Our regional hospital purchasing body runs supply depots where porters still move pallets by hand at night. We are tendering for an autonomous pallet stacker that carries pallets from dock to racking among walking staff.

1. Quantity: 300 trucks a year. Price aim: EUR 45,000 each.
2. Load: 1,400 kg at a load centre of 600 mm; lift 3,000 mm. Full loads go no higher than 2,200 mm. The top beam, at 2,900 mm, takes pallets of up to 900 kg. State any reduction of load with height.
3. Pallets: EN 13698-1, 800 x 1,200 mm, entered from the short side. The two openings are 227 mm wide and 100 mm high, beside a centre block of 145 mm.
4. Passages: at most 1,000 mm wide and 2,350 mm high with the forks down, and 1,950 mm long. Our goods lifts carry 2,500 kg, truck and pallet together. Aim for 750 kg unladen, battery included.
5. Pace: 1.5 m/s empty and 1.2 m/s laden, on floors that fall by up to 2%. A full pallet reaches 2,200 mm within 25 s.
6. Duty: 10 hours a day, with top-up charging unattended at a dock; 200,000 full pallets in eight years.
7. Stability: any permitted load, at any height, on a side slope of 5%.
8. Safety: ISO 3691-4, with a stop button within reach on both sides. It finds its way without changes to our floors, and staff can drive it by hand after a fault.
9. Surroundings: indoors, dry, 5 to 40 °C. Green front, black elsewhere; scuffs on the green must not need repainting.
10. Service: battery and electrics are reached from the front with hand tools.
11. The maker is a steel welding and machining shop. No part may need a dedicated tool above EUR 10,000, and final assembly has two fitters and a hoist.

# The design

**What the pallet does to the truck**

The payload is 1,400 x 9.81 = 13.7 kN, 600 mm out from the fork heel: 8.2 kN m at the heels. I allow for a load 50 mm off centre.

**Carrying the load**

1. *Support legs under the forks.* A counterbalanced truck with its front wheels at the heel must balance 1,400 x 0.6 = 840 kg m. At 750 kg its centre of mass would lie 1.12 m behind those wheels, and a 1,200 mm pallet leaves only 0.75 m of the permitted length. Legs put load rollers under the pallet, 795 mm out from the heel.

2. *Forks as channels over the legs.* Ground clearance is 20, the leg 60, the gap 4 and the fork's top 6: together 90 mm, in a 100 mm opening. A solid fork 35 thick above the leg would stand at 119. With the load off centre one fork takes 63% of the moment. Two 25 mm stiffeners in each channel keep its heel stress to 5.2 kN m / 48,000 mm³ = 108 MPa.

3. *Solid legs, 100 x 60, S355.* With the load off centre one leg carries about 8 kN. At its root that is 8 x 0.95 = 7.6 kN m, or 127 MPa. A 6 mm box of the same outside size has 55% of the bending stiffness, and the raised load needs stiffness against roll. This choice costs mass. Each leg ends in a rocking pair of rollers, 4 kN each against a rating of 6.9.

**Reaching 3,000 mm from under a 2,350 mm door**

4. *Nested two-stage mast, chains 2:1.* A fixed mast would stand above 3,000. Here two cylinders push the inner mast up by 1,500, and leaf chains over its pulleys double that at the forks. Payload and carriage pull 7.5 kN in each chain, against 44 kN breaking load: a factor of 5.9.

5. *Two cylinders outside the rails.* One in the middle would take the place of the scanner that looks out between the legs. With an estimated 126 kg of carriage and 131 kg of inner mast, the rods need 2 x (13.7 + 1.2) + 1.3 = 31 kN. Two 35 mm bores give that at 162 bar before friction; relief is at 195. As a pin-ended strut, the 28 mm rod buckles at 21.5 kN over its free 1,707 mm. At full lift with 1,000 kg it carries 11.7 kN: a factor of 1.8.

6. *Rollers.* The payload acts 640 mm from the chains. It presses each carriage roller with 13.7 x 0.64 / 0.333 / 2 = 13 kN, or about 16 on the heavier side with the load off centre, against 26 kN rated. At the outer mast's top, eccentric bushes set the rollers to the inner mast's running strips, so weld tolerance doesn't become play.

7. *Less load above 2,500.* There the truck carries 1,000 kg, for stability. A pressure switch ends the lift of heavier pallets.

**Driving without twisting a cable**

8. *The traction motor stands still on the steering axis.* The wheel gearbox turns beneath it in a slewing ring. A motor that steered would flex its power cables at every turn. On a 2% slope, with 2% rolling resistance assumed, 2,250 kg needs 883 N, or 93 N m at the 210 mm wheel. The motor gives 4.8 x 22 x 0.95 = 100 N m, and 260 at peak. At 3,000 rpm the wheel runs 1.5 m/s.

9. *Steering.* The laden wheel presses about 7.1 kN. Turning on the spot takes some 0.7 x 7,100 x 0.0175 = 87 N m. The servo drives 20 teeth on 100 and is rated at 200 N m on the wheel. Stops stand at ±95°.

10. *Sprung castors, 586 apart.* Rigid castors would lift the drive wheel on uneven floors. These press about 1 kN each, then meet a stop, on which the truck leans. Shims come out as the drive tyre wears.

**Seeing people, pallets and walls**

11. *Navigation lidar on a tower.* Its window starts at 2,050 mm, above the lowered mast, so it steers by walls and needs no floor marks. One camera looks for pallets, another looks down in front for obstacles.

12. *Three safety scanners and a pressure-sensitive edge.* A scanner stands in each front corner and one between the legs. A safety controller, separate from navigation, cuts drives, brake current and valves. There is a stop button on each shoulder and one on the panel. A hand control plugs in for recovery: a wired catalogue unit with a joystick on CAN, a three-position enabling switch and a stop button. Both switches have two channels, so with CAN and supply it needs 4 + 4 + 2 + 2 = 12 poles, as many as the socket has. One is to come with each truck; it isn't in the model yet.

**Power and lines**

13. *Lithium battery, 24 V, 210 Ah, 58 kg.* Lead-acid of that capacity weighs about three times as much. Side contacts take the dock's charge. Drive and pump share 200 A, so the truck only creeps while it lifts.

14. *Cables and hoses.* Tower cables run inside its tube. The fork cable runs over a pulley beside the chain. Hoses are laid at R85; their limit is 75.

**Making 300 a year without big tools**

- Frame, inner mast and carriage: mostly S355 plate, bar and channel, cut to shape and welded. Holes for pins and roller stubs are reamed; threads and tracks are masked before powder coating.
- Inner rails: milled in heavy channel. A section rolled to order needs its own rolls.
- Drive shelf: the slewing ring's recess and the pilots for motor and servo are bored in one set-up, which fixes the gear centres.
- Green cover: through-coloured ABS, draped hot over a form. An injection mould this size breaks the tool limit.
- Panels: folded steel sheet. Black deck: vacuum-formed ABS.
- Pins and pulleys: turned C45, the pulleys' chain treads hardened. The stubs for the mast and carriage rollers are turned S355, because they are welded in.
- Motor, gearbox, cylinders, power pack, battery, scanners and drives: catalogue units. At EUR 45,000 a truck and 300 a year, special ones wouldn't repay their development.

**Building and opening it**

1. Weld and coat frame, inner mast, carriage and tower.
2. Fit bogies, castors and scanners.
3. Build gearbox, gear and slewing ring on the bench, and offer them up from below. Fit the electronics plate and the steering servo, then bring the motor in from the front and lower it into place.
4. Stand the cylinders in their feet. Slide the carriage into the inner mast; hoist both into the outer rails.
5. Set the top rollers; fit and tension the chains.
6. Fit battery, pack, tower and harness.
7. Fit shoulders, panel and covers, then prove the stop circuit. For service, green cover, recess insert and deck come off forward after two screws each; the insert's leads are unplugged. With the green cover off, the battery plug is pulled before any other work.

**Check against the brief**

- Price: not costed. Catalogue units, folded sheet, the draped cover and milled rails serve it, but parts and hours must be priced before the tender.
- Load and lift: travel met, 2 x 1,500 = 3,000 mm. 1,400 kg is allowed to 2,500 and 1,000 kg above, which covers the racks. Strength to be proof-tested; the lift rods' buckling factor of 1.8, with both ends pinned, is a weak spot. Lifting cylinders are normally given at least 3. The rods reach that only because their tops are bolted flat to the crown plate: with this end held they buckle at 2.05 x 21.5 = 44 kN, a factor of 3.8. The stiffness of that joint must be checked before release, with the load off centre.
- Pallet: met; forks 570 over both, 210 between, 90 high, where the pallet has 599, 145 and 100. Steering in with 14.5 mm at each outer side is to be tested.
- Size: met; 1,750 x 898 x 2,113 mm, over safety edge, stop buttons and lidar, where 1,950 x 1,000 x 2,350 is allowed.
- Mass: 750 kg missed. The estimate is 850 kg; solid legs, inner rails and fork heels make up most of the excess. With a pallet, 2,250 kg suits the lift's 2,500; to be weighed. Lighter legs would give away stiffness against roll, so this is a question to the buyer: is 850 kg acceptable?
- Pace: driving to be tested, because on the 2% slope the motor's rated torque has only 7% in hand. Lifting met by calculation: 2,200 / (2 x 57.5 mm/s) = 19 s, against 25.
- Ten hours: to be tested. 5.04 kWh allows 504 W on average over ten hours without a charge. Charging at the dock is to be tested too.
- Life: to be tested. The fork heel's weld is the weak spot, at an estimated 0.45 million full pallets.
- Side slope: to be tested. The estimate is 7%, or about 6% with the load off centre. Empty with the mast up, the truck would pitch at an estimated 0.18 g, so it is held to 0.3 m/s. The brake can still reach 2,930 N / 850 kg = 0.35 g and lift wheels, though with about a quarter of the energy to go over; a softer stop must be worked out before release.
- ISO 3691-4: to be tested. Laden, the truck needs about 0.6 m to stop from 1.2 m/s on the level. Down a 2% slope, which cancels the rolling resistance, the brake's 14 x 22 / 0.105 = 2,930 N slow 2,250 kg by 1.3 m/s². That takes 0.55 m, and 0.12 more while the brake closes in an assumed 0.1 s: 0.67 m. With 0.12 m run in an assumed 0.1 s of response, 0.1 for measuring error and 0.15 for feet below the beam, that makes 1.04 m, so at full speed the scanner fields are set to reach 1.1 m past truck and load. A wedge 570 wide and 260 deep before the cover is unseen; the edge covers 544 mm of that width, and restarts creep at 0.08 m/s. Braking from there takes 8 + 2.5 = 10.5 mm of the edge's 12 mm overtravel. If its response needs more than the 19 ms left, the creep must be slower.
- Stop buttons: met, one on each side at 1,157 mm. Navigation is to be tested. For driving by hand the truck has the socket and is to come with the hand control; this is to be tested too.
- Heat: to be tested for the electronics. The green cover meets it: at 40 °C it grows 1.3 mm more than the frame, into a 4 mm gap. Charging and lifting at 5 °C are to be tested.
- Colour: met for the green, which goes right through. Met for the parts painted here too: all are black, down to the web under the mast's top plate. Bare tracks, chromed rods, zinc-plated fittings and some catalogue units, such as the pale scanner heads, are not: may they stay so?
- Front service: met for battery, drives and controllers. Sensors at the forks and legs are reached from behind or below. They have to sit where they measure; can the buyer accept that for these few?
- Tool limit: not costed; the forms for cover and deck are the main dedicated tools, and need quotes against the EUR 10,000.
- 300 a year, with two fitters and a hoist: to be tested. Inner mast and carriage go in as one load of about 250 kg.

design.py (build123d, millimetres) builds the pieces and their assembly, and ends with product, the parts list, where each made piece names the folder of its shop programs. Its other words: bodies: what moves as one, the first standing still; joins: how the copies of a body hold; joints: a tree, each at 0 in the pose drawn; stops: copies that meet at the end of a range; couples: gears, screws, belts and cables; rolls: how it runs on the floor; springs: their two ends; cables: drawn only; order: each copy with the way it comes from, and how far; show: about six seconds of the product at work; along: threaded on before the wire is fixed; carries: the load of its use; yearly: how many are made in a year; spec: the ratings, loads, sizes and flows of such a product; drives: what moves each axis; tools: tool points with their payload. Part 1 of 5:

FILE: design.py
"""Autonomous pallet stacker: 1,400 kg, 3,000 mm of lift. x = 0 is the fork heel, +x the green front, -y the near side."""
import functools
import math

from build123d import *


SIDES = (-1, 1)  # near, far
CLEAR = {3: 3.4, 4: 4.5, 5: 5.5, 6: 6.6, 8: 9, 10: 11, 12: 13.5, 16: 17.5}  # clearance holes, ISO 273
PITCH = {3: 0.5, 4: 0.7, 5: 0.8, 6: 1, 8: 1.25, 10: 1.5, 12: 1.75, 16: 2}
SHEET, GLAZING = 3, 5  # panels and brackets, acrylic
THIN = 2  # hoods of head and panel, notch insert
PLATE, MEDIUM, THICK, HEAVY = 8, 10, 12, 20
GROUND = 20  # clearance under skirt and legs

# Forks and carriage
FORK_L, FORK_W, FORK_Y, FORK_TOP, FORK_T, FORK_R = 1220, 180, 195, 90, 6, 8
FORK_HEEL_Z, FORK_END_Z, FORK_TAPER_X = 28, 48, -520  # lower edge of the flanges
NOSE_L, NOSE_DIP, NOSE_SHOULDER, NOSE_ANGLE, NOSE_R, NOSE_BLEND, RIM_T = 180, 4, 55, 28, 39, 150, 4
NOSE_X = NOSE_L - FORK_L
FORK_WINDOWS = ((-865, -728, 100), (-1025, -957, 78))  # from, to, width
STIFFENER_L, STIFFENER_T, STIFFENER_KNEE, STIFFENER_END = 600, 25, 200, 20
HEEL_BEVEL, ROOT_BEVEL, BEND_BEVEL = 5, 11, 5  # for the welds of fork and stiffener at the heel; clear of the fork's bend
FACE_T, FACE_HALF, FACE_Z = 15, 405, (100, 600)
FACE_WINDOW, SCAN_WINDOW = (105, 300, 520), (40, 0, 170)  # half width, from, to; the lower one is open below, so the plate never crosses the fork scanner's view
EDGE_BAR_W = 20
ROLLER_PLATE_Y, ROLLER_PLATE_X, ROLLER_PLATE_Z = 256, 130, (86, 485)
CARRIAGE_ROLLER_Z = (112, 445)
STIFFENER_Y = FORK_W / 2 - FORK_T - STIFFENER_T - 0.5  # from the middle of a fork: the stiffeners lie along its flanges, with play for the bent channel to drop over them
RIB_X, RIB_KNEE, TOE_X, HEEL_BAR_W, HEEL_BAR_TOP = (100, 45), 150, 95, 37, 220  # ribs, bridges, toes and heel bars take the forks' 8.4 kN m into the roller plates
SENSOR_SHELF, SENSOR_SHELF_Z = (22, 40), 78  # rear edge and half width, top; on the frame, between the legs
EYE, EYE_SCREW, EYE_U, EYE_WINDOW = (32, 30, 14), 10, 150, (16, 15)
HEEL_EYE_X, HEEL_EYE_Y, HEEL_EYE_Z = 33, -62, 60  # it faces the pallet's middle block

# Legs and load rollers
LEG_W, LEG_H, LEG_BEVEL, LEG_END, LEG_PLAY = 100, 60, 20, -690, 3
FOOT_BAR_T, KNEE_X, KNEE_Z = 40, (250, 340), 70
BOGIE_X, BOGIE_Z, TANDEM, CHEEK_END = -795, 50, 52, -610
LOAD_D, LOAD_W, AXLE_D, LINK_Y, LINK_R, SPRING_PIN = 80, 70, 20, 39, 18, 5
BOGIE_STOP, STOP_PIN, STOP_PLAY = (26, -8), 8, 2
BOGIE_SWING = math.degrees(2 * math.asin(STOP_PLAY / 2 / math.hypot(*BOGIE_STOP)))
PIVOT_SHIM = (AXLE_D, 28, 2)  # DIN 988; two as drawn, 0 to 6 mm to suit a leg of rolled plate, 122 to 128 over its cheeks
LEG_OVER = LEG_W + 2 * THICK

# Mast
MAST_X, MAST_HALF, STROKE = 92, 354, 1500
OUTER_D, OUTER_W, OUTER_T, INNER_D, INNER_W, RAIL_T = 131, 47, 12, 119, 44, 10
INNER_FLANGE, INNER_ROOT = 15, 5  # a carriage roller's 14 kN gives 150 MPa in the root, and as much along the edge with the mast's bending
OUTER_TOP, INNER_FOOT, INNER_TOP, INNER_HALF = 1850, 30, 1997, 304
MAST_FRONT, MAST_REAR, INNER_FRONT = MAST_X + OUTER_D / 2, MAST_X - OUTER_D / 2, MAST_X + INNER_D / 2
MAST_ROLLER_D, CARRIAGE_ROLLER_D, ROLLER_W, ROLLER_GAP, RING_D, RING_W = 106, 88, 34, 1.5, 62, 25
MAST_ROLLER_Z = (76, 300)
STUB_D, STUB_L, SPIGOT_D, SPIGOT_L, COLLAR_D, COLLAR_H = 45, 35, 25, RAIL_T, 54, 4.5
TRACK_PLAY = 0.2  # at the running strips, and sideways at the webs
THRUST_REACH = MAST_HALF - OUTER_T - INNER_HALF - TRACK_PLAY  # from a stub's foot; shims of 0 to 2.5 set it to each weldment, and take up wear
THRUST_HOLDER_D, THRUST_FLOOR, THRUST_ROLLER, THRUST_PIN, ROLLER_SHIM, PAD_T = 32, 10, (24, 16), 10, (22, 31.8, 1), 5  # side guides in the stubs' ends
TOP_ROLLER_X, TOP_ROLLER_Z, BRACKET_TOP, FITTED_BOLT = 164, 1905, 1990, (17, 23, 48)  # DIN 609 M16: shank, its length, whole length
BUSH_D, BUSH_FLANGE, BUSH_FLATS, THROW = 24, (32, 5), 27, 1.5  # each top roller is set to its strip by an eccentric bush, which the bolt then clamps
STRIP_W, STRIP_T, STRIP_BEVEL, STRIP_FOOT, STRIP_X = 35, 12, 5, 360, TOP_ROLLER_X - CARRIAGE_ROLLER_D / 2 - TRACK_PLAY
REAR_ROLLER_X = STRIP_X - STRIP_T - TRACK_PLAY - CARRIAGE_ROLLER_D / 2  # the load leans the strips on these top rollers: 2.5 kN each when lowered, 14 kN at full lift
OUTER_TIE_Z, INNER_TIE_Z, INNER_TIE_HALF, WEB_HALF = (1651, 1722), (1870, 1942), 275, 215
OUTER_TIE_T = HEAVY  # both chains hang on this tie and twist it
OUTER_TIE_FRONT = MAST_FRONT + OUTER_TIE_T
BOTTOM_TIE_Z, LIGHT = (86, 126), 6  # at full lift this tie stays 25 under the outer tie and the anchors' nuts, so it shears no finger there
CROWN_T, CROWN_HALF, CROWN_X = 25, 400, (30, 170)
CHAIN_Y, CHAIN_D, LUG_REACH, LUG_W, LUG_BOLT, CARRIAGE_LUG_Z = 192, 12, 25, 50, 15, 240
MAST_LUG_REACH, MAST_LUG_Z, LUG_ROWS, LUG_DOWEL = 28, (1662, 1718), 34, (12, 24)
CHAIN_REAR, CHAIN_FRONT = FACE_T + LUG_REACH, MAST_FRONT - MAST_LUG_REACH
PULLEY_X, PULLEY_R, PULLEY_Z, PULLEY_D, PULLEY_W, PULLEY_Y = (CHAIN_REAR + CHAIN_FRONT) / 2, (CHAIN_FRONT - CHAIN_REAR) / 2, 1925, 100, 37, CHAIN_Y - 5
PULLEY_GAP, PIN_D, PIN_PLAY, PULLEY_BEARING, FORK_CABLE_Y = 42, 25, 0.2, (62, 25.4), PULLEY_Y - 12  # bearing 3305
PULLEY_ROOT = 1  # radius at the flanges' roots, against cracks in the quench
PULLEY_SHIM = (PIN_D, 35, 1.5)  # DIN 988; as drawn two between the cheeks and two behind the circlip, each pair 0 to 6 mm to suit the weldment
ANCHOR_L, ANCHOR_HEAD, ANCHOR_SLOT, ANCHOR_TOOTH, CHAIN_PITCH, CHAIN_LINKS = 176, (22, 34), (4.4, 13), 4, 12.7, 147
CYLINDER_Y, BARREL_D, BORE, ROD_D, BARREL_Z, PORT_Z = 377.5, 42, 35, 28, (210, 1861), 235
HOSE_X, HOSE_Z, HOSE_R, ELBOW_L, ELBOW_OUT, HOSE_END_L, PORT_THREAD = 183, 480, 85, 50, 16, 45, (14, 1.5, 12)  # the hoses lie just before the bulkhead
ROD_END_D, ROD_END_NECK, ROD_END_FLATS, ROD_END_Z, STRAP_Z, STRAP_H, STRAP_BOLT = 36, (30, 20, 26), 32, 1931, 1687, 60, (140, 15)
FOOT_WASHER, COVER_WASHER = (10.5, 28, 4), (6.4, 12, 1.6)
LOW_SWITCH, TOP_SWITCH = (-100, 118), (294, 1516)  # inductive: one sees the bottom tie, the other loses the far rail's foot 14 before the cylinders' stop
SWITCH_X, SWITCH_L = INNER_FRONT + 2, 36
CLAMP, CLAMP_BOLT, MAST_CLAMP, CARRIAGE_CLAMP = (28, 30, 27), 9.5, (152, 1670), (168, 345)  # DIN 3015 size 1, at both ends of the fork cable's moving run

# Body
HALF, REAR, FRONT, SKIRT_FRONT, CORNER_R, BOW_R, BOW = 405, 36, 494, 500, 100, 2600, 6
SKIRT_T, SKIRT_TOP, SLOT_Z, SLOT_X, SLOT_Y = 6, 188, (105, 135), 93, 285
GUARD_REAR, GUARD_END_Y, GUARD_OUT = 55, 285, THICK + 0.15  # rubbing strips under the scanners' slots
EDGE_Z, EDGE_H, EDGE_OUT, EDGE_RAIL, EDGE_SCREW_Y, EDGE_LEAD_Y = 65, 36, 30, (8, 26), (-240, -120, 120, 240), -60  # safety edge between the strips: middle, height, reach; its rail's depth and height
WALL_X, FOOT_TOP, SHOULDER_TOP, SHOULDER_Z, SHOULDER_R = MAST_FRONT + PLATE, 100, 1198, 1128, 10
PANEL_FRONT, SEAM_Z, SIDE_TOP, SIDE_R, RETURN_Y, GAP = 245, 732, 1126, 85, 356, 2
SIDE_SCREW_Z = (780, 1080)
COVER_T, COVER_FRONT_Z, COVER_RAMP, NOTCH_HALF, NOTCH_Z, COVER_SCREW = 4, 1042, (320, 190), 91, 883, (130, 1019)
COVER_GAP = 4  # the cover hangs on its screws, clear of the skirt, and grows downward when warm
TAB_Z, TAB, TAB_NOSE = (260, 660), (-12, 45, 40), (20, 7)  # from and to the side plate's edge, height; the lead-in's length and crank
PARTITION_Y, BAY_FRONT, TOP_SHELF_Z, BAY_BOLT_X, BAY_BOLT_Z = 180, 476, 1000, (280, 350), 700
SHELF_RELIEF = (4, 40)  # the drive shelf stands off the bulkhead beyond this y, so no seam runs by the servo's seat
BAY_WINDOWS = ((205, 440, 345, 640), (205, 440, 760, 970))
FLOOR_Z, TOP_FRAME_Z = TOP_SHELF_Z + PLATE, SHOULDER_TOP - SHEET - PLATE
SHOULDER_SCREWS, CAP_Y = ((190, 110), (190, 330)), 350
DECK_X, DECK_Z, DECK_T, DECK_DRAFT, DECK_SCREW = 303, 1032, 3.2, 3, (316, 240)  # a 6 mm sheet thins to this wall
DECK_TOP = SHOULDER_TOP - SHEET + DECK_T
INSERT_X, INSERT_HALF, INSERT_TOP, INSERT_SCREW, INSERT_SEAM_Z, WING_HALF = (354, 472), 75, 1095, (110, 989), 979, 125
SOUNDER_X, SOUNDER_D, SOUNDER_H, SOUNDER_SCREW, PLUG_AT, PLUG_RISE = 402, 92, 62, 28, (451, 52), 14
EAR_Y, SCREEN_Z, SCREEN_SCREW = (282, 338), (1206, 1375), (322, 12)
SCREEN_HOLE = 6.5  # wide, on screws that are only snug: the acrylic grows and shrinks more than the mast
POST_X, POST_Y, POST_TOP, POST_SLOT, POST_T, REAR_CAMERA, CAMERA_LEAD_X = (220, 281), (-259, -168), 1357, (251, 1243), 4, (-205, 1304), 206
STOP_AT, STOP_SCREW, STOP_LEAD = (100, 1157), 23, (120, 1143)  # screws and lead stand clear of the cylinder
CHARGE_AT, CHARGE_SCREW, CONTACT_PITCH, CONTACT_SCREW = (205, 450), 62, 28, 14

# Drive and steering
STEER_X, WHEEL_D, WHEEL_W, WHEEL_PCD, LAY_Y = 330, 210, 70, 80, 80
HELICAL, BEVEL = 5, 4.4
MODULE, GEAR_TEETH, PINION_TEETH, BACKLASH, ROOT_R, GEAR_Z, GEAR_W, GEAR_BOSS = 2.5, 100, 20, 0.15, 1, 250, 25, 2
SLEW_BORE, SLEW_MID, SLEW_D, SLEW_H, SLEW_INNER_PCD, SLEW_OUTER_PCD, SLEW_N = 115, 177, 240, 28, 139, 217, 8
SLEW_Z, SLEW_RECESS, SLEW_STEP = GEAR_Z + GEAR_W + GEAR_BOSS, 2, 1  # the outer ring's seat in the shelf; the inner ring stands back from it
SHELF_Z, INNER_RING_TOP = SLEW_Z + SLEW_H - SLEW_RECESS, SLEW_Z + SLEW_H - SLEW_STEP
ADAPTER_D, ADAPTER_H, ADAPTER_PILOT, ADAPTER_PLAY, ADAPTER_PCD, ADAPTER_SINK = 196, 20, (160, 5), 0.15, 178, 7
FLANGE_D, MOTOR_PCD, MOTOR_THREAD, MOTOR_D, MOTOR_H, MOTOR_FLANGE, SHAFT_D, SHAFT_L = 172, 150, 15, 132, 205, 12, 19, 40
MOTOR_Z = SHELF_Z + HEAVY + ADAPTER_H  # the motor stands still on the shelf, on the steering axis: no cable turns with the wheel
BRAKE_D, BRAKE_H, BRAKE_PCD, ENCODER_SCREW = 128, 48, 112, 34
SHAFT_PLAY, SHAFT_LEAD = 0.03, 1  # 19 H7/f7 with a lead-in: the motor's shaft slides into the gearbox's input, and the brake's disc onto the shaft
DRIVE_KEY, BRAKE_KEY, KEY_PLAY = (4, 25), (1, 18), 0.03  # DIN 6885 A 6 x 6: start above the shaft's tip or the motor's top, length; play in the hubs
SHAFT_KEY_TO, HUB_KEYWAY_TO = SHAFT_D / 2 + 2.5, SHAFT_D / 2 + 2.8  # DIN 6885, from the axis
INPUT_NECK, INPUT_SHOULDER_Z = 35, INNER_RING_TOP - 7  # a shoulder in the case stands for the bearing that locates the gearbox's input
PINION_ANGLE, PINION_Z, PINION_W, PINION_HUB, PINION_BORE, KEY = 135, 252, 26, (36, 14), 20, 6
CENTRES = MODULE * (GEAR_TEETH + PINION_TEETH) / 2
SERVO_X, SERVO_Y = STEER_X + CENTRES * math.cos(math.radians(PINION_ANGLE)), CENTRES * math.sin(math.radians(PINION_ANGLE))
SERVO_PILOT, SERVO_PCD, SERVO_FLANGE = 60, 88, 100
STEER_RANGE, DOG_R, FINGER, FINGER_Z, FINGER_FOOT, FINGER_SCREW = 95, 105, (15, 92), 228, (50, 28), 35  # end stops: half width and tip's radius, half width and depth; the controller steers to 90
CASTOR_X, CASTOR_Y, CASTOR_D, CASTOR_W, TRAIL, CASTOR_Z, CASTOR_HOLES = 302, 293, 125, 50, 35, SKIRT_TOP - THICK, (40, 52.5)
CASTOR_PLATE, SHIM_T, SHIMS = (110, 135, 12), 1, 3  # shims come out as the drive tyre wears, to keep the castors 3 from their upper stops
ROCKER_X, ROCKER_HALF, ROCKER_R, ROCKER_STOP, ROCKER_PIN, ROCKER_PLAY, ROCKER_BIAS = 55, 38, 17.5, 40, 12, 2.5, 1.6  # each castor's wheel rides on a sprung rocker, 8 down but only 3 up
ROCKER_RANGE = [s * math.degrees(2 * math.asin(ROCKER_PLAY / 2 / ROCKER_STOP)) - ROCKER_BIAS for s in SIDES]  # after 0.6 degrees of roll the truck stands on a castor's stop
SPRING_WIRE, SPRING_D, SPRING_FREE, SPRING_L, SPRING_Y, YOKE_Z = 5, 35, 70, 57, 48, 137  # 1.0 kN a castor, 0.4 to 1.25 over its travel: the drive wheel keeps 4.7 kN empty, and 4.2 with both at their stops
CASTOR_TOP = CASTOR_Z - SHIMS * SHIM_T
SCANNER_W, SCANNER_H, SCANNER_HEAD, SCANNER_BASE, OPTICS_D = 80, 86, 24, 46, 60  # the smallest size of safety scanner; it scans 62 from its foot
SCANNER_AIM, SCANNER_WINDOW, SCANNER_SCREW, SCANNER_LEAD = 50, 19, 26, 14  # degrees round the corner, and to each side for the window where its head shows
FORK_SCANNER_X, PLUG_WAY = 62, 18  # this scanner looks under the load, which is carried 200 up; the way passes an M12 plug
BATTERY_X, BATTERY_W, BATTERY_H, PACK_X, PACK_Y, TANK_L = (205, 435), 168, 680, 315, 273, 360
CONNECTOR, CONNECTOR_NOSE, CONNECTOR_WALL, CONNECTOR_GRIP = (84, 40, 50), 25, 4, 35  # each half of the battery's connector: width, height, length; the plug's way in; the socket's wall; the handle's height
CONNECTOR_AT, CONNECTOR_SCREW, POLE_PITCH = (285, -290), (35, 38), 50  # the socket's mouth; its screws, aside and back from there
LOAD_SWITCH_Y, LOAD_SWITCH_L = 316, 55
WIRE_Z, WIRE_SCREW, WIRE_AT, WIRE_LUG_Z = 55, 20, (80, 72), 176

# Tower, head and panel
TOWER_X, TOWER_HALF, TOWER_WALL, TOWER_TOP = (222, 302), 60, 4, 1970
TOWER_MID = sum(TOWER_X) / 2
TOWER_BOLTS = [(x, s * 76) for x in (232, 292) for s in SIDES]
HEAD_X, HEAD_HALF, HEAD_TOP, HEAD_BROW, HEAD_SCREW_X = (203, 373), 75, 2046, (350, 2030), (225, 322)
LIDAR_X, LIDAR_TOP, LIDAR_RIM, LIDAR_CAP, LIDAR_SCREW = 300, 2113, 2090, 80, (316, 28)
TOWER_WAYS, LINE_LAMP_AT, STATUS_Z, CAMERA_LEAD_Z = (1060, 1100, 1140), (355, 1985), 2016, 1950
GROMMETS = {"Small grommet": (12, 8, 3), "Pendant grommet": (14, 10, 3), "Mast grommet": (20, 15, 3), "Tower grommet": (24, 19, 4)}  # hole, bore, panel
ANTENNA_AT, SPOT_AT, CAMERA_AT, CAMERA, CAMERA_TILT = (275, 2011), (355, 2015), (356, 1940), (40, 90, 34), 55
PANEL_HALF, PANEL_Z, PANEL_TOP, PANEL_LEAN, PANEL_REAR_TOP, PANEL_FOOT_X = 163, 1225, 1456, 6.5, 1428, 418
PANEL_BOLTS, PANEL_SCREW_Z, PANEL_CABLE_Z, PANEL_WAY = [(s * 35, z) for z in (1260, 1390) for s in SIDES], (1255, 1395), 1325, 30
DISPLAY_V, DISPLAY = 137, (122, 72)  # v runs up the panel's face from its lower edge
STOP_UV, KEY_UV, SELECTOR_UV, BUTTON_UV, SOCKET_UV, SOCKET_SCREW = (-112, 68), (-125, 166), (112, 162), ((112, 114), (112, 63)), (0, 44), (34, 15)
BUTTON_HOLE = 22.3  # IEC 60947-5-1
STALK_X, STALK_Y, STALK_Z, STALK_D, STALK_R, STAY_Z = 385, 201, (1275, 1484), 12, 20, (1380, 1420)
HOLDER_X, HOLDER_Y, HOLDER_Z, HOLDER_SCREWS = (328, 368), 312, (1228, 1373), ((340, 1250), (340, 1350))
PANEL_LEAD, LAMP_LEAD, PANEL_VENT = (385, 1250), (345, 1410), (343, 1258, 48, 6)  # the vent's middle, length and width

# Electrics: centre, then length, width and height. Each unit has two feet, screwed down with M5.
FOOT_T, FOOT_L, SINK_T, SINK_HALF, SINK_Z, SINK_SCREW = 5, 12, 6, 172, (545, 976), (160, 12)
ON_SINK = {"Traction drive": ((-86, 905), (140, 110, 55)), "Pump controller": ((86, 905), (140, 110, 50)), "Steering drive": ((95, 745), (110, 80, 35)),
           "Main contactor": ((-125, 745), (56, 80, 65)), "Main fuse": ((-30, 745), (76, 90, 35)), "Safety controller": ((-50, 615), (180, 120, 40))}
ON_SHELF = {"Navigation controller": ((335, -285), (150, 130, 50)), "Ethernet switch": ((235, -285), (150, 50, 30)), "Converter": ((235, 305), (100, 50, 30))}
ON_CARRIAGE = {"Fork junction box": ((0, 255), (110, 50, 22))}
UNITS = {**ON_SINK, **ON_SHELF, **ON_CARRIAGE}
BOARD_AT, BOARD, BOARD_T, BOARD_INSET, STANDOFF = (335, 290), (120, 150), 1.6, 5, 10
SOCKET_ROW, SOCKET_PITCH = 42, 13  # two rows of upright sockets on the board
BOARD_ROWS = (("Safety", "Navigation", "Switch", "Panel", "Warning lamp", "Spot lamp", "Status light", "Near line lamp", "Far line lamp", "Supply"),
              ("Sounder", "Hand control", "Drives", "Battery", "Load switch", "Top switch", "Forks"))
WIRE_WAY, BAY_WAY, MAST_WAY, STOP_WAY, FORK_WAY = (0, 45), (200, -130), (183, MAST_CLAMP[0] - 3), 383, (140, 55)
SHELF_WAYS = [(x, s * y) for x, y in ((235, 140), (440, 300)) for s in SIDES]


def sin(a):
    return math.sin(math.radians(a))


def cos(a):
    return math.cos(math.radians(a))


def tan(a):
    return math.tan(math.radians(a))


def circle_of(pcd, count, start=0, centre=(0, 0)):
    return [(centre[0] + pcd / 2 * cos(start + k * 360 / count), centre[1] + pcd / 2 * sin(start + k * 360 / count)) for k in range(count)]


def corners(u, v, centre=(0, 0)):
    return [(centre[0] + a * u, centre[1] + b * v) for a in SIDES for b in SIDES]


def feet(centre, size, turn=0):
    return circle_of(size[0] + FOOT_L, 2, turn, centre)


def span(u0, u1, v0, v1, r=0, mode=Mode.ADD):
    """A rectangle given by its edges."""
    with Locations(((u0 + u1) / 2, (v0 + v1) / 2)):
        RectangleRounded(abs(u1 - u0), abs(v1 - v0), r, mode=mode) if r else Rectangle(abs(u1 - u0), abs(v1 - v0), mode=mode)


def holes(d, places, mode=Mode.SUBTRACT):
    with Locations(*places):
        Circle(d / 2, mode=mode)


def block(x0, x1, y0, y1, z0, z1, mode=Mode.ADD):
    with Locations(((x0 + x1) / 2, (y0 + y1) / 2, (z0 + z1) / 2)):
        Box(abs(x1 - x0), abs(y1 - y0), abs(z1 - z0), mode=mode)


def drum(d, length, at=(0, 0, 0), way=(0, 0, 1), mode=Mode.ADD):
    add(Solid.make_cylinder(d / 2, length, Plane(at, z_dir=way)), mode=mode)


def bore(d, length, at=(0, 0, 0), way=(0, 0, 1)):
    drum(d, length, at, way, Mode.SUBTRACT)


def tapped(d, depth, at, way):
    """A blind tapped hole: the thread, three pitches of core hole and the drill's point."""
    core, deep = d - PITCH[d], depth + 3 * PITCH[d]
    bore(d, depth, at, way)
    bore(core, deep, at, way)
    add(Solid.make_cone(core / 2, 0, core / 2 / tan(59), Plane(Vector(at) + Vector(way) * deep, z_dir=way)), mode=Mode.SUBTRACT)


def figure(*points):
    """A face inside corners (u, v) or (u, v, radius)."""
    edges, marks = [], []
    for a, b, c in zip(points[-1:] + points[:-1], points, points[1:] + points[:1]):
        here = Vector(b[:2])
        if len(b) == 2:
            marks.append((here, here))
            continue
        back, on = (Vector(a[:2]) - here).normalized(), (Vector(c[:2]) - here).normalized()
        half = back.get_angle(on) / 2
        marks.append((here + back * b[2] / tan(half), here + on * b[2] / tan(half)))
        edges.append(Edge.make_three_point_arc(marks[-1][0], here + (back + on).normalized() * (b[2] / sin(half) - b[2]), marks[-1][1]))
    edges += [Edge.make_line(p[1], q[0]) for p, q in zip(marks, marks[1:] + marks[:1]) if (p[1] - q[0]).length > 1e-6]
    face = Face(Wire(edges))
    return face if face.normal_at().Z > 0 else -face


def folded(t, *points):
    """The section of a bent sheet: one face runs through the points, the metal lies to its left; a third number is the inside radius."""
    ways = [(Vector(q[:2]) - Vector(p[:2])).normalized() for p, q in zip(points, points[1:])]
    right, left = [], []
    for p, a, b in zip(points, ways[:1] + ways, ways + ways[-1:]):
        q = Vector(p[:2]) + Vector(-a.Y - b.Y, a.X + b.X) * (t / (1 + a.dot(b)))
        radii = [(), ()] if len(p) == 2 else [(p[2] + t,), (p[2],)][:: 1 if a.cross(b).Z > 0 else -1]
        right.append((*p[:2], *radii[0]))
        left.append((q.X, q.Y, *radii[1]))
    return figure(*right, *left[::-1])


def turned(profile, plane=Plane.XZ, mode=Mode.ADD):
    """Revolves (diameter, height) points about the plane's upright axis."""
    revolve(plane * figure(*[(d / 2, z) for d, z in profile]), Axis(plane.origin, plane.y_dir), mode=mode)


def plan(rear, front=FRONT, inset=0.0, wall=0.0):
    """The body seen from above, from the near side round the bowed front to the far side."""
    half, apex = HALF - inset, front - inset + (BOW_R - inset) * (1 / cos(BOW) - 1)
    corner, r = apex - half * tan(BOW), CORNER_R - inset - wall
    return (rear, -half), (corner, -half, r), (apex, 0, BOW_R - inset - wall), (corner, half, r), (rear, half)


def corner_centre(front):
    return plan(0, front)[1][0] - CORNER_R * tan(45 - BOW / 2), HALF - CORNER_R


def on_bow(y, inset=0.0, front=FRONT):
    """The place on the bowed front at y, with z along its normal."""
    a = math.degrees(math.asin(y / BOW_R))
    return Plane((front - BOW_R + (BOW_R - inset) * cos(a), (BOW_R - inset) * sin(a), 0), (-sin(a), cos(a), 0), (cos(a), sin(a), 0))


def gear_outline(teeth):
    """Involute teeth of 20 degrees, the first one on +x."""
    pitch = MODULE * teeth / 2
    base, tip, root = pitch * cos(20), pitch + MODULE, pitch - 1.25 * MODULE
    involute = lambda r: math.degrees(math.tan(a := math.acos(min(base / r, 1))) - a)
    half = lambda r: math.degrees((math.pi * MODULE / 2 - BACKLASH) / 2 / pitch) + involute(pitch) - involute(r)
    low = max(base, root)
    radii, edges = (low, (low + tip) / 2, tip), []
    for k in range(teeth):
        spot = lambda r, a: Vector(r * cos(a + k * 360 / teeth), r * sin(a + k * 360 / teeth))
        for s in SIDES:
            edges.append(Edge.make_three_point_arc(*(spot(r, s * half(r)) for r in radii)))
            if base > root:
                edges.append(Edge.make_line(spot(root, s * half(base)), spot(base, s * half(base))))
        edges.append(Edge.make_three_point_arc(spot(tip, -half(tip)), spot(tip, 0), spot(tip, half(tip))))
        edges.append(Edge.make_line(spot(root, half(low)), spot(root, 360 / teeth - half(low))))
    face = Face(Wire(edges))
    face = face.fillet_2d(ROOT_R, [v for v in face.vertices() if math.hypot(v.X, v.Y) < root + 0.01])
    return face if face.normal_at().Z > 0 else -face


def level(z, x=0, y=0):
    return Pos(x, y, z)


def across(x):
    """Stands a plate that is drawn in (y, z) with its back at x."""
    return Location(Plane((x, 0, 0), (0, 1, 0), (1, 0, 0)))


def along(y, t, side=1):
    """Stands a plate that is drawn in (x, z) from y to y + t on that side."""
    return Location(Plane((0, max(side * y, side * (y + t)), 0), (1, 0, 0), (0, -1, 0)))


def facing(at, way):
    """Puts a piece's origin at a point, with its z along a way."""
    return Location(Plane(at, (0, 1, 0) if abs(way[0]) > 0.99 else (1, 0, 0), way))


UP, DOWN, FORE, AFT = (0, 0, 1), (0, 0, -1), (1, 0, 0), (-1, 0, 0)
SIDE_VIEW = Plane.XZ  # sketch in (x, z); its normal is -y
AXLE_VIEW = Plane((0, 0, WHEEL_D / 2), (1, 0, 0), (0, 0, 1))  # revolves about the drive wheel's axle
PANEL_FACE = Plane((PANEL_FOOT_X, 0, PANEL_Z), (0, 1, 0), (cos(PANEL_LEAN), 0, sin(PANEL_LEAN)))
NOSE = Pos(NOSE_X - 0.5, 0, FORK_TOP) * Rot(0, -NOSE_DIP, 0)
CAMERA_PLACE = Pos(CAMERA_AT[0], 0, CAMERA_AT[1]) * Rot(0, CAMERA_TILT, 0)


# ---- Frame: chassis, legs and outer mast, MAG welded as one

def make_rail(depth, width, web, flange, length, root=0, stubs=()):
    with BuildPart() as rail:
        with BuildSketch():
            span(-depth / 2, depth / 2, 0, width)
            span(flange - depth / 2, depth / 2 - flange, web, 2 * width, r=root, mode=Mode.SUBTRACT)
        extrude(amount=length)
        for z in stubs:
            bore(SPIGOT_D, web, (0, 0, z), (0, 1, 0))
    return rail.part


def make_outer_rail():  # the bulkhead backs its loaded flange, which sees 100 MPa; a rolled mast profile has root radii
    return make_rail(OUTER_D, OUTER_W, OUTER_T, OUTER_T, OUTER_TOP - GROUND)


FOOT_HALF, FOOT_MID, FOOT_FRONT = HALF - SKIRT_T, (GROUND + FOOT_TOP) / 2, MAST_FRONT + FOOT_BAR_T


def make_foot_bar():
    with BuildPart() as bar:
        with BuildSketch():
            Rectangle(FOOT_BAR_T, FOOT_TOP - GROUND)
        extrude(amount=2 * FOOT_HALF)
        for d, y, z in (*[(CLEAR[6], WIRE_AT[1] + s * WIRE_SCREW, WIRE_Z) for s in SIDES], (24, *WIRE_WAY)):
            bore(d, FOOT_BAR_T, (FOOT_BAR_T / 2, FOOT_MID - z, FOOT_HALF + y), AFT)
    return bar.part


def make_leg_knee():  # leads a leg's 6 kN m into the partition
    with BuildPart() as knee:
        with BuildSketch():
            add(figure((FOOT_FRONT, GROUND), (KNEE_X[1], GROUND), (KNEE_X[1], KNEE_Z, 20), (KNEE_X[0], CASTOR_Z, 20), (FOOT_FRONT, CASTOR_Z)))
        extrude(amount=HEAVY)
    return knee.part


def make_bulkhead():
    edge, low, top = HALF - SHEET, HALF - SKIRT_T, SHOULDER_TOP - SHEET
    half = [(low, FOOT_TOP), (low, SKIRT_TOP), (edge, SKIRT_TOP), (edge, top - SHOULDER_R), (edge - SHOULDER_R, top), (EAR_Y[1], top),
            (EAR_Y[1], OUTER_TIE_Z[0]), (EAR_Y[0], OUTER_TIE_Z[0]), (EAR_Y[0], top)]  # the ears run up the rails' flanges as far as the mast rollers press them
    with BuildPart() as wall:
        with BuildSketch():
            add(figure(*half, *[(-p[0], *p[1:]) for p in half[::-1]]))
            holes(30, [(s * CYLINDER_Y, PORT_Z) for s in SIDES])  # for the port elbows
            holes(PLUG_WAY, [(s * STOP_WAY, STOP_LEAD[1]) for s in SIDES])
            holes(6, SINK_SCREWS)
            holes(5, SCREEN_SCREWS)
            holes(12, [LOW_SWITCH, TOP_SWITCH])
        extrude(amount=PLATE)
        for s in SIDES:
            for z in SIDE_SCREW_Z:
                tapped(4, 12, (s * edge, z, PLATE / 2), (-s, 0, 0))
    return wall.part


def make_partition():
    nose = on_bow(PARTITION_Y + PLATE, SKIRT_T, SKIRT_FRONT).origin.X - 0.5
    with BuildPart() as wall:
        with BuildSketch():
            add(figure((FOOT_FRONT, GROUND), (nose, GROUND), (nose, CASTOR_Z), (BAY_FRONT, SKIRT_TOP), (BAY_FRONT, TOP_SHELF_Z), (WALL_X, TOP_SHELF_Z),
                       (WALL_X, FOOT_TOP), (FOOT_FRONT, FOOT_TOP)))
            for window in BAY_WINDOWS:
                span(*window, r=25, mode=Mode.SUBTRACT)
            holes(CLEAR[10], [(x, BAY_BOLT_Z) for x in BAY_BOLT_X])
            span(HOSE_X - 9, HOSE_X + 50, HOSE_Z - 9, HOSE_Z + 17, r=8, mode=Mode.SUBTRACT)  # the hose is laid in here from the window, with its ends on, and starts to rise
        extrude(amount=PLATE)
        with Locations(*[(x, z, PLATE) for x, z in FINGER_SCREWS]):
            CounterSinkHole(CLEAR[8] / 2, 9, PLATE, 90)
    return wall.part


def drive_shelf_outline():
    off, y = SHELF_RELIEF
    return figure((WALL_X, -PARTITION_Y), (BAY_FRONT, -PARTITION_Y), (BAY_FRONT, PARTITION_Y), (WALL_X + off, PARTITION_Y), (WALL_X + off, y + off), (WALL_X, y))


def make_drive_shelf():  # seats for slewing ring, motor and servo are cut in one set-up and set the gears' centres; it is then stitch-welded in, bolted to a flat dummy ring
    with BuildPart() as shelf:
        with BuildSketch():
            add(drive_shelf_outline())
            holes(ADAPTER_PILOT[0], [(STEER_X, 0)])
            holes(CLEAR[8], SLEW_SCREWS)
            holes(SERVO_PILOT, [(SERVO_X, SERVO_Y)])
            holes(6, [*SERVO_SCREWS, *[(STEER_X + x, y) for x, y in ADAPTER_SCREWS]])
            holes(30, [BAY_WAY])
            holes(CLEAR[6], TOOLING_HOLES)
        extrude(amount=HEAVY)
        bore(SLEW_D, SLEW_RECESS, (STEER_X, 0, 0))
        bore(SERVO_FLANGE, SLEW_RECESS, (SERVO_X, SERVO_Y, 0))
    return shelf.part


def scanner_holes(at, aim):
    holes(CLEAR[5], circle_of(2 * SCANNER_SCREW, 2, aim + 90, at))
    holes(PLUG_WAY, circle_of(2 * SCANNER_LEAD, 1, aim, at))


SCANNER_AT = circle_of(2 * CORNER_R - SCANNER_W, 1, SCANNER_AIM, corner_centre(SKIRT_FRONT))[0]  # its head lies flush with the skirt


def make_castor_shelf():
    with BuildPart() as shelf:
        with BuildSketch():
            add(figure(*plan(WALL_X, SKIRT_FRONT, SKIRT_T + 0.2)))
            span(0, 600, PARTITION_Y + PLATE, HALF, mode=Mode.INTERSECT)
            holes(CLEAR[10], corners(*CASTOR_HOLES, (CASTOR_X, CASTOR_Y)))
            scanner_holes(SCANNER_AT, SCANNER_AIM)
        extrude(amount=THICK)
    return shelf.part


def make_castor_shim():  # slotted; it is taken out with the castor let down
    (x, y), r = CASTOR_HOLES, CLEAR[10] / 2
    with BuildPart() as shim:
        with BuildSketch():
            RectangleRounded(*CASTOR_PLATE[:2], 4)
            for s in SIDES:
                span(-CASTOR_PLATE[0], x + r, s * y - r, s * y + r, r=5, mode=Mode.SUBTRACT)
        extrude(amount=SHIM_T)
    return shim.part


def make_sensor_shelf():
    rear, half = SENSOR_SHELF
    with BuildPart() as shelf:
        with BuildSketch():
            add(figure((rear, -half, 10), (MAST_FRONT, -half), (MAST_FRONT, half), (rear, half, 10)))
            scanner_holes((FORK_SCANNER_X, 0), 180)
        extrude(amount=THICK)
    return shelf.part


def make_top_shelf():
    with BuildPart() as shelf:
        with BuildSketch():
            add(figure(*plan(WALL_X, FRONT, 8)))
            span(INSERT_X[1] - 6, 600, -NOTCH_HALF, NOTCH_HALF, mode=Mode.SUBTRACT)
            span(TOWER_X[0] + 12, TOWER_X[1] - 12, -45, 45, r=10, mode=Mode.SUBTRACT)
            for x, y in SHELF_WAYS:
                span(x - 20, x + 20, y - 25, y + 25, r=15, mode=Mode.SUBTRACT)
            holes(8, TOWER_BOLTS)
            holes(5, [p for unit in ON_SHELF.values() for p in feet(*unit, 90)])
            holes(3, BOARD_SCREWS)
        extrude(amount=PLATE)
    return shelf.part


def make_top_frame():
    x, y = DECK_SCREW
    half = [(WALL_X, 385), (203, 385, 5), (203, y + 15, 8), (x + 10, y + 15, 8), (x + 10, y - 15, 8), (203, y - 15, 8)]
    with BuildPart() as frame:
        with BuildSketch():
            add(figure(*half, *[(p[0], -p[1], *p[2:]) for p in half[::-1]]))
            holes(5, [(u, s * v) for u, v in (*SHOULDER_SCREWS, DECK_SCREW) for s in SIDES])
            span(MAST_WAY[0] - 40, MAST_WAY[0] + 13.5, MAST_WAY[1] - 13.5, MAST_WAY[1] + 13.5, r=13, mode=Mode.SUBTRACT)
            holes(24, [(CAMERA_LEAD_X, REAR_CAMERA[0])])
        extrude(amount=PLATE)
    return frame.part


def make_cover_lug():
    with BuildPart() as lug:
        with BuildSketch():
            span(-15, 15, FLOOR_Z, DECK_Z - GAP)
            holes(6, [(0, COVER_SCREW[1])])
        extrude(amount=MEDIUM)
    return lug.part


def on_skirt(y, inset=0.0):
    """The place on the skirt's front at y, as high as the safety edge."""
    at = on_bow(y, inset, SKIRT_FRONT)
    return Plane(at.origin + Vector(0, 0, EDGE_Z), at.x_dir, at.z_dir)


def make_skirt():
    cx, cy = corner_centre(SKIRT_FRONT)
    with BuildPart() as skirt:
        extrude(Pos(0, 0, GROUND) * folded(SKIRT_T, *plan(REAR, SKIRT_FRONT, wall=SKIRT_T)), SKIRT_TOP - GROUND)
        for s in SIDES:
            slot = figure((SLOT_X, s * (SLOT_Y - 120 * tan(BOW))), (cx, s * (SLOT_Y - 120 * tan(BOW))), (cx + 240, s * (SLOT_Y + 120 * tan(BOW))), (cx + 240, s * 500), (SLOT_X, s * 500))
            extrude(Pos(0, 0, SLOT_Z[0]) * slot, SLOT_Z[1] - SLOT_Z[0], mode=Mode.SUBTRACT)
            window = figure((cx, s * cy), *[(cx + 150 * cos(a), s * (cy + 150 * sin(a))) for a in (SCANNER_AIM - SCANNER_WINDOW, SCANNER_AIM + SCANNER_WINDOW)])
            extrude(Pos(0, 0, CASTOR_Z) * window, -SCANNER_HEAD - 1, mode=Mode.SUBTRACT)
        for d, y in (*[(CLEAR[5], y) for y in EDGE_SCREW_Y], (PLUG_WAY, EDGE_LEAD_Y)):  # for the safety edge
            at = on_skirt(y, SKIRT_T + 1)
            bore(d, SKIRT_T + 2, at.origin, at.z_dir)
    return skirt.part


def make_guard(side):
    start, corner, *_ = plan(GUARD_REAR, SKIRT_FRONT, -GUARD_OUT, THICK)
    end = corner[0] + (HALF + GUARD_OUT - GUARD_END_Y) * tan(BOW), -GUARD_END_Y
    with BuildPart() as guard:
        extrude(Pos(0, 0, GROUND) * folded(THICK, start, corner, end), SLOT_Z[0] - GROUND)
        if side > 0:
            mirror(about=Plane.XZ, mode=Mode.REPLACE)
    return guard.part


def make_near_guard():
    return make_guard(-1)


def make_far_guard():
    return make_guard(1)


def make_side(side, upper):
    z0, z1 = (SEAM_Z + GAP, SIDE_TOP) if upper else (SKIRT_TOP, SEAM_Z)
    with BuildPart() as panel:
        extrude(Pos(0, 0, z0) * folded(SHEET, (REAR, -RETURN_Y), (REAR, -HALF, 6), (PANEL_FRONT, -HALF)), z1 - z0)
        if upper:
            extrude(SIDE_VIEW * figure((0, z0), (PANEL_FRONT, z0), (PANEL_FRONT, z1, SIDE_R), (0, z1)), HALF, mode=Mode.INTERSECT)
            with Locations(*[facing((WALL_X - PLATE / 2, -HALF, z), (0, -1, 0)) for z in SIDE_SCREW_Z]):
                CounterSinkHole(CLEAR[4] / 2, 4.5, SHEET, 90)
        elif side > 0:  # for the charging contacts
            for dz, d in ((-CHARGE_SCREW, CLEAR[5]), (0, 30), (CHARGE_SCREW, CLEAR[5])):
                bore(d, SHEET, (CHARGE_AT[0], -HALF, CHARGE_AT[1] + dz), (0, 1, 0))
        if side > 0:
            mirror(about=Plane.XZ, mode=Mode.REPLACE)
    return panel.part


def make_near_side_plate():
    return make_side(-1, False)


def make_far_side_plate():
    return make_side(1, False)


def make_near_side_panel():
    return make_side(-1, True)


def make_far_side_panel():
    return make_side(1, True)


def make_tube(w, h, wall, length):
    with BuildPart() as tube:
        with BuildSketch():
            RectangleRounded(w, h, 2 * wall)
            RectangleRounded(w - 2 * wall, h - 2 * wall, wall, mode=Mode.SUBTRACT)
        extrude(amount=length)
    return tube.part


def make_leg():  # solid, for roll stiffness with the load up; its root is bevelled for a K weld, ground flush underneath, which sees 90 MPa with each rated pallet
    with BuildPart() as leg:
        with BuildSketch():
            Rectangle(LEG_W, LEG_H)
        extrude(amount=MAST_FRONT - LEG_END)
        chamfer(leg.edges().filter_by(Axis.X).group_by(Axis.Z)[-1], LEG_BEVEL)
    return leg.part


def make_leg_cheek():
    r, nose = LEG_H / 2, BOGIE_X - LEG_H / 2
    with BuildPart() as cheek:
        with BuildSketch():
            add(figure((nose, GROUND, r), (LEG_END, GROUND), (CHEEK_END, GROUND + 14), (CHEEK_END, GROUND + LEG_H - 14), (LEG_END, GROUND + LEG_H), (nose, GROUND + LEG_H, r)))
            holes(AXLE_D, [(BOGIE_X, BOGIE_Z)])
            holes(STOP_PIN, [(BOGIE_X + BOGIE_STOP[0], BOGIE_Z + BOGIE_STOP[1])])
        extrude(amount=THICK)
    return cheek.part


def make_outer_tie():
    with BuildPart() as tie:
        with BuildSketch():
            span(-MAST_HALF - THICK, MAST_HALF + THICK, *OUTER_TIE_Z, r=3)
            holes(CLEAR[10], LUG_BOLTS)
            holes(LUG_DOWEL[0], LUG_MIDDLES)
            holes(6, [CLAMP_SCREWS[0]])
        extrude(amount=OUTER_TIE_T)
    return tie.part


def make_roller_bracket():
    nose = TOP_ROLLER_X + 42
    with BuildPart() as bracket:
        with BuildSketch():
            add(figure((MAST_REAR, OUTER_TOP), (MAST_FRONT, OUTER_TOP), (MAST_FRONT, OUTER_TOP - 20), (MAST_FRONT + 10, OUTER_TOP - 20), (nose, TOP_ROLLER_Z - 25, 40),
                       (nose, TOP_ROLLER_Z + 45, 40), (MAST_FRONT - 20, TOP_ROLLER_Z + 45, 10), (MAST_FRONT - 20, BRACKET_TOP, 5), (MAST_REAR, BRACKET_TOP, 5)))
            holes(BUSH_D, [(x, TOP_ROLLER_Z - THROW) for x in (TOP_ROLLER_X, REAR_ROLLER_X)])
        extrude(amount=OUTER_T)
    return bracket.part


def make_cylinder_foot():
    with BuildPart() as foot:
        with BuildSketch():
            span(MAST_X - 35, MAST_FRONT, MAST_HALF - CYLINDER_Y, CYLINDER_Y - MAST_HALF)
            holes(20.5, [(MAST_X, 0)])
        extrude(amount=HEAVY)
    return foot.part


def make_strap_pad():
    with BuildPart() as pad:
        with BuildSketch():
            span(MAST_X + BARREL_D / 2 + SHEET, MAST_FRONT, STRAP_Z - STRAP_H / 2, STRAP_Z + STRAP_H / 2)
            holes(8, [(STRAP_BOLT[0], STRAP_Z + s * STRAP_BOLT[1]) for s in SIDES])
        extrude(amount=THICK)
    return pad.part


def make_cylinder_strap():
    r, foot = BARREL_D / 2 + 0.3, MAST_HALF + THICK - CYLINDER_Y
    with BuildPart() as strap:
        extrude(folded(SHEET, (-r, foot), (-r, r, r), (r, r, r), (r, foot, SHEET), (MAST_FRONT - MAST_X - 1, foot)), STRAP_H / 2, both=True)
        for s in SIDES:
            bore(CLEAR[8], SHEET, (STRAP_BOLT[0] - MAST_X, foot, s * STRAP_BOLT[1]), (0, 1, 0))
    return strap.part

# ---- Bogies

def make_bogie_link():
    low = LOAD_D / 2 - BOGIE_Z
    with BuildPart() as link:
        with BuildSketch():
            with Locations((0, low)):
                SlotCenterToCenter(2 * TANDEM, 2 * LINK_R)
            Circle(LINK_R + 2)
            holes(AXLE_D, [(-TANDEM, low), (TANDEM, low), (0, 0)])
            holes(STOP_PIN + 2 * STOP_PLAY, [BOGIE_STOP])
        extrude(amount=MEDIUM)
        for s in SIDES:
            bore(SPRING_PIN, 2 * LINK_R, (s * TANDEM, low + LINK_R, MEDIUM / 2), (0, -1, 0))
    return link.part


def rod_profile(d, length):
    return [(0, 0), (d - 2, 0), (d, 1), (d, length - 1), (d - 2, length), (0, length)]


AXLE_PROFILE = rod_profile(AXLE_D - 0.03, 2 * (LINK_Y + MEDIUM))
CIRCLIPS = {20: (19, 1.2, 4, 2.6), 25: (23.9, 1.2, 4.4, 3), 45: (42.5, 1.75, 6.7, 4.7)}  # DIN 471: groove diameter, thickness, lugs, width


def groove(d, z, size):
    floor, t, _, _ = CIRCLIPS[size]
    return [(d, z), (floor, z), (floor, z + t + 0.1), (d, z + t + 0.1)]


def pin_profile(size, grip, head, hole):
    """A headed pin with a circlip groove; z = 0 is under the head. Its short neck is tight in the first cheek's hole, so it neither turns nor walks."""
    d, neck = size - 0.04, hole + 0.03
    return [(0, -3), (head - 1, -3), (head, -2.5), (head, 0), (neck, 0), (neck, 6), (d, 7), *groove(d, grip + 0.2, size), (d, grip + 4), (d - 2, grip + 5), (0, grip + 5)]


PIVOT_GRIP, PULLEY_GRIP = LEG_OVER + 2 * PIVOT_SHIM[2], PULLEY_GAP + 2 * MEDIUM + 2 * PULLEY_SHIM[2]
PIVOT_PROFILE, PULLEY_PIN_PROFILE = pin_profile(AXLE_D, PIVOT_GRIP, 26, AXLE_D), pin_profile(PIN_D, PULLEY_GRIP, 31, PIN_D + PIN_PLAY)
BUSH_PROFILE = [(0, -BUSH_FLANGE[1]), (BUSH_FLANGE[0], -BUSH_FLANGE[1]), (BUSH_FLANGE[0], 0), (BUSH_D - 0.04, 0), (BUSH_D - 0.04, OUTER_T - 1), (BUSH_D - 1, OUTER_T - 0.5), (0, OUTER_T - 0.5)]
STUB_SEAT = [(COLLAR_D, 0), (COLLAR_D, COLLAR_H), (STUB_D - 0.02, COLLAR_H), *groove(STUB_D - 0.02, COLLAR_H + RING_W, STUB_D), (STUB_D - 0.02, STUB_L - 1), (STUB_D - 2, STUB_L)]
THRUST_SEAT, PAD_SEAT, PAD_FLOOR, SHANK_SEAT = THRUST_HOLDER_D - 0.05, THRUST_HOLDER_D + 0.1, THRUST_REACH - PAD_T - ROLLER_SHIM[2], FITTED_BOLT[1] - OUTER_T - BUSH_FLANGE[1] + 1
STUB_PROFILE = [(0, -SPIGOT_L), (SPIGOT_D - 2, -SPIGOT_L), (SPIGOT_D - 0.05, 1 - SPIGOT_L), (SPIGOT_D - 0.05, 0), *STUB_SEAT,
                (THRUST_HOLDER_D + 1, STUB_L), (THRUST_SEAT, STUB_L - 0.5), (THRUST_SEAT, THRUST_FLOOR), (0, THRUST_FLOOR)]
TOP_STUB_PROFILE = [(16, SHANK_SEAT), (FITTED_BOLT[0], SHANK_SEAT), (FITTED_BOLT[0], 0.5), (FITTED_BOLT[0] + 1, 0), *STUB_SEAT, (PAD_SEAT, STUB_L), (PAD_SEAT, PAD_FLOOR), (16, PAD_FLOOR)]
SPACER_L = (PULLEY_GAP - PULLEY_BEARING[1]) / 2 - PULLEY_SHIM[2] - 0.1
SPACER_PROFILE = [(PIN_D + 0.2, 0), (34, 0), (34, SPACER_L), (PIN_D + 0.2, SPACER_L)]
TREAD_D, CABLE_TREAD_D, BEARING_STOP = 2 * PULLEY_R - CHAIN_D, 2 * PULLEY_R - 6, (PULLEY_W - PULLEY_BEARING[1]) / 2
PULLEY_SEAT = PULLEY_BEARING[0] - 0.02  # ground to N6: the outer ring turns under the load
PULLEY_PROFILE = [(56, 0), (PULLEY_D, 0), (PULLEY_D, 3), (CABLE_TREAD_D, 3), (CABLE_TREAD_D, 10), (PULLEY_D, 10), (PULLEY_D, 13), (TREAD_D, 13), (TREAD_D, PULLEY_W - 3),
                  (PULLEY_D, PULLEY_W - 3), (PULLEY_D, PULLEY_W), (PULLEY_BEARING[0] + 1.6, PULLEY_W), (PULLEY_SEAT, PULLEY_W - 0.8),
                  (PULLEY_SEAT, BEARING_STOP), (56, BEARING_STOP)]
ROD_END_L = INNER_TOP - ROD_END_Z
ROD_END_PROFILE = [(0, 0), (ROD_END_NECK[0] - 1, 0), (ROD_END_NECK[0], 0.5), ROD_END_NECK[:2], (ROD_END_D, ROD_END_NECK[2]), (ROD_END_D, ROD_END_L - 1), (ROD_END_D - 2, ROD_END_L), (0, ROD_END_L)]
ANCHOR_PROFILE = [(0, -ANCHOR_L), (9.5, -ANCHOR_L), (12, 1.25 - ANCHOR_L), (12, 0), (ANCHOR_HEAD[0], 0), (ANCHOR_HEAD[0], ANCHOR_HEAD[1] - 1), (ANCHOR_HEAD[0] - 2, ANCHOR_HEAD[1]), (0, ANCHOR_HEAD[1])]
ROD_THREAD, ROD_BOLT_THREAD, ANCHOR_THREAD, ANCHOR_PIN = 22, 18, ANCHOR_L - 6, (5.1, ANCHOR_HEAD[1] - 6)
ANCHOR_SLOT_Y = (ANCHOR_TOOTH + ANCHOR_SLOT[0]) / 2


def make_round(profile):
    with BuildPart() as piece:
        turned(profile)
    return piece.part


def make_roller_axle():
    with BuildPart() as axle:
        turned(AXLE_PROFILE)
        for z in (MEDIUM / 2, 2 * LINK_Y + 1.5 * MEDIUM):
            bore(SPRING_PIN, AXLE_D, (0, AXLE_D / 2, z), (0, -1, 0))
    return axle.part


def make_bogie_pivot():
    return make_round(PIVOT_PROFILE)


# ---- Inner mast

def make_inner_rail():  # the section of a rolled mast profile, milled in a heavy channel
    return make_rail(INNER_D, INNER_W, RAIL_T, INNER_FLANGE, INNER_TOP - INNER_FOOT, INNER_ROOT, [z - INNER_FOOT for z in MAST_ROLLER_Z])


def make_flat(w, h, t):
    with BuildPart() as flat:
        with BuildSketch():
            Rectangle(w, h)
        extrude(amount=t)
    return flat.part


def make_running_strip():  # bright bar, h11, bevelled for a full K weld that sees 100 MPa; the weld is ground flush and the tracks are left bare
    with BuildPart() as strip:
        with BuildSketch():
            Rectangle(STRIP_W, STRIP_T)
        extrude(amount=INNER_TOP - STRIP_FOOT)
        chamfer(strip.edges().filter_by(Axis.Z).group_by(Axis.X)[0], STRIP_BEVEL)
    return strip.part


def make_tie(half, z, t):
    with BuildPart() as tie:
        with BuildSketch():
            span(-half, half, *z)
        extrude(amount=t)
    return tie.part


def make_inner_tie():
    return make_tie(INNER_TIE_HALF, INNER_TIE_Z, THICK)


def make_bottom_tie():  # between the tips of the rails' front flanges, welded through from both sides
    return make_tie(INNER_HALF - INNER_W, BOTTOM_TIE_Z, THICK)


def make_beam_web():
    return make_tie(WEB_HALF, (INNER_TIE_Z[1], INNER_TOP), LIGHT)


def make_crown():
    half = [(CROWN_X[0], CROWN_HALF, 35), (CROWN_X[1] - 45, CROWN_HALF, 20), (CROWN_X[1], CROWN_HALF - 70, 120)]
    with BuildPart() as crown:
        with BuildSketch():
            add(figure(*half, *[(x, -y, r) for x, y, r in half[::-1]]))
            holes(CLEAR[12], [(MAST_X, s * CYLINDER_Y) for s in SIDES])
        extrude(amount=CROWN_T)
    return crown.part


def make_pulley_cheek():  # reamed first; each pair is welded on a mandrel, and the holes' play takes up what that leaves
    with BuildPart() as cheek:
        with BuildSketch():
            add(figure((PULLEY_X - 35, INNER_TOP), (PULLEY_X - 35, PULLEY_Z - 35, 35), (INNER_FRONT, PULLEY_Z - 35), (INNER_FRONT, INNER_TOP)))
            holes(PIN_D + PIN_PLAY, [(PULLEY_X, PULLEY_Z)])
        extrude(amount=MEDIUM)
    return cheek.part


def make_roller_stub():
    return make_round(STUB_PROFILE)


def make_top_roller_stub():
    return make_round(TOP_STUB_PROFILE)


def make_eccentric_bush():
    with BuildPart() as bush:
        turned(BUSH_PROFILE)
        block(-BUSH_D, BUSH_D, -BUSH_FLATS / 2, BUSH_FLATS / 2, -BUSH_FLANGE[1], OUTER_T, Mode.INTERSECT)
        bore(FITTED_BOLT[0], BUSH_FLANGE[1] + OUTER_T, (THROW, 0, -BUSH_FLANGE[1]))
    return bush.part


def make_chain_pulley():  # a hardened tread of 21 for the leaf chain of 19.5, a groove for the fork cable
    with BuildPart() as pulley:
        turned(PULLEY_PROFILE)
        fillet([e for e in pulley.edges().filter_by(GeomType.CIRCLE) if any(math.isclose(2 * e.radius, d) for d in (TREAD_D, CABLE_TREAD_D))], PULLEY_ROOT)
    return pulley.part


def make_pulley_pin():
    return make_round(PULLEY_PIN_PROFILE)


def make_pulley_spacer():
    return make_round(SPACER_PROFILE)


def make_rod_end():
    with BuildPart() as end:
        turned(ROD_END_PROFILE)
        block(-ROD_END_D, ROD_END_D, -ROD_END_FLATS / 2, ROD_END_FLATS / 2, 0, ROD_END_L, Mode.INTERSECT)  # flats, for a spanner while the rod bolt is tightened
        tapped(16, ROD_THREAD, (0, 0, 0), UP)
        tapped(12, ROD_BOLT_THREAD, (0, 0, ROD_END_L), DOWN)
    return end.part


def make_chain_anchor():  # combed for the inner link and connecting pin of a leaf chain ISO 4347 LH0844
    with BuildPart() as anchor:
        turned(ANCHOR_PROFILE)
        with BuildSketch(Plane.XY.offset(ANCHOR_HEAD[1])):
            with Locations(*[(0, s * ANCHOR_SLOT_Y) for s in SIDES]):
                Rectangle(2 * ANCHOR_HEAD[0], ANCHOR_SLOT[0])
        extrude(amount=-ANCHOR_SLOT[1], mode=Mode.SUBTRACT)
        bore(ANCHOR_PIN[0], ANCHOR_HEAD[0], (0, ANCHOR_HEAD[0] / 2, ANCHOR_PIN[1]), (0, -1, 0))
    return anchor.part


def make_mast_lug():  # the dowel takes the chain's pull, two rows of screws its moment: at the chain's 44 kN each lower screw bears 14 of its 60 kN
    high = MAST_LUG_Z[1] - MAST_LUG_Z[0]
    with BuildPart() as lug:
        with BuildSketch():
            span(MAST_LUG_REACH - LUG_W, MAST_LUG_REACH, -LUG_W / 2, LUG_W / 2)
            holes(CLEAR[12], [(0, 0)])
        extrude(amount=high)
        for y, z in corners(LUG_BOLT, LUG_ROWS / 2, (0, high / 2)):
            tapped(10, 20, (MAST_LUG_REACH, y, z), AFT)
        bore(LUG_DOWEL[0], MAST_LUG_REACH, (MAST_LUG_REACH, 0, high / 2), AFT)
    return lug.part


def make_carriage_lug():
    with BuildPart() as lug:
        with BuildSketch():
            add(figure((LUG_REACH, -LUG_W / 2), (LUG_REACH, LUG_W / 2), (-20, LUG_W / 2, 20), (-20, -LUG_W / 2, 20)))
            holes(CLEAR[12], [(0, 0)])
        extrude(amount=HEAVY)
    return lug.part
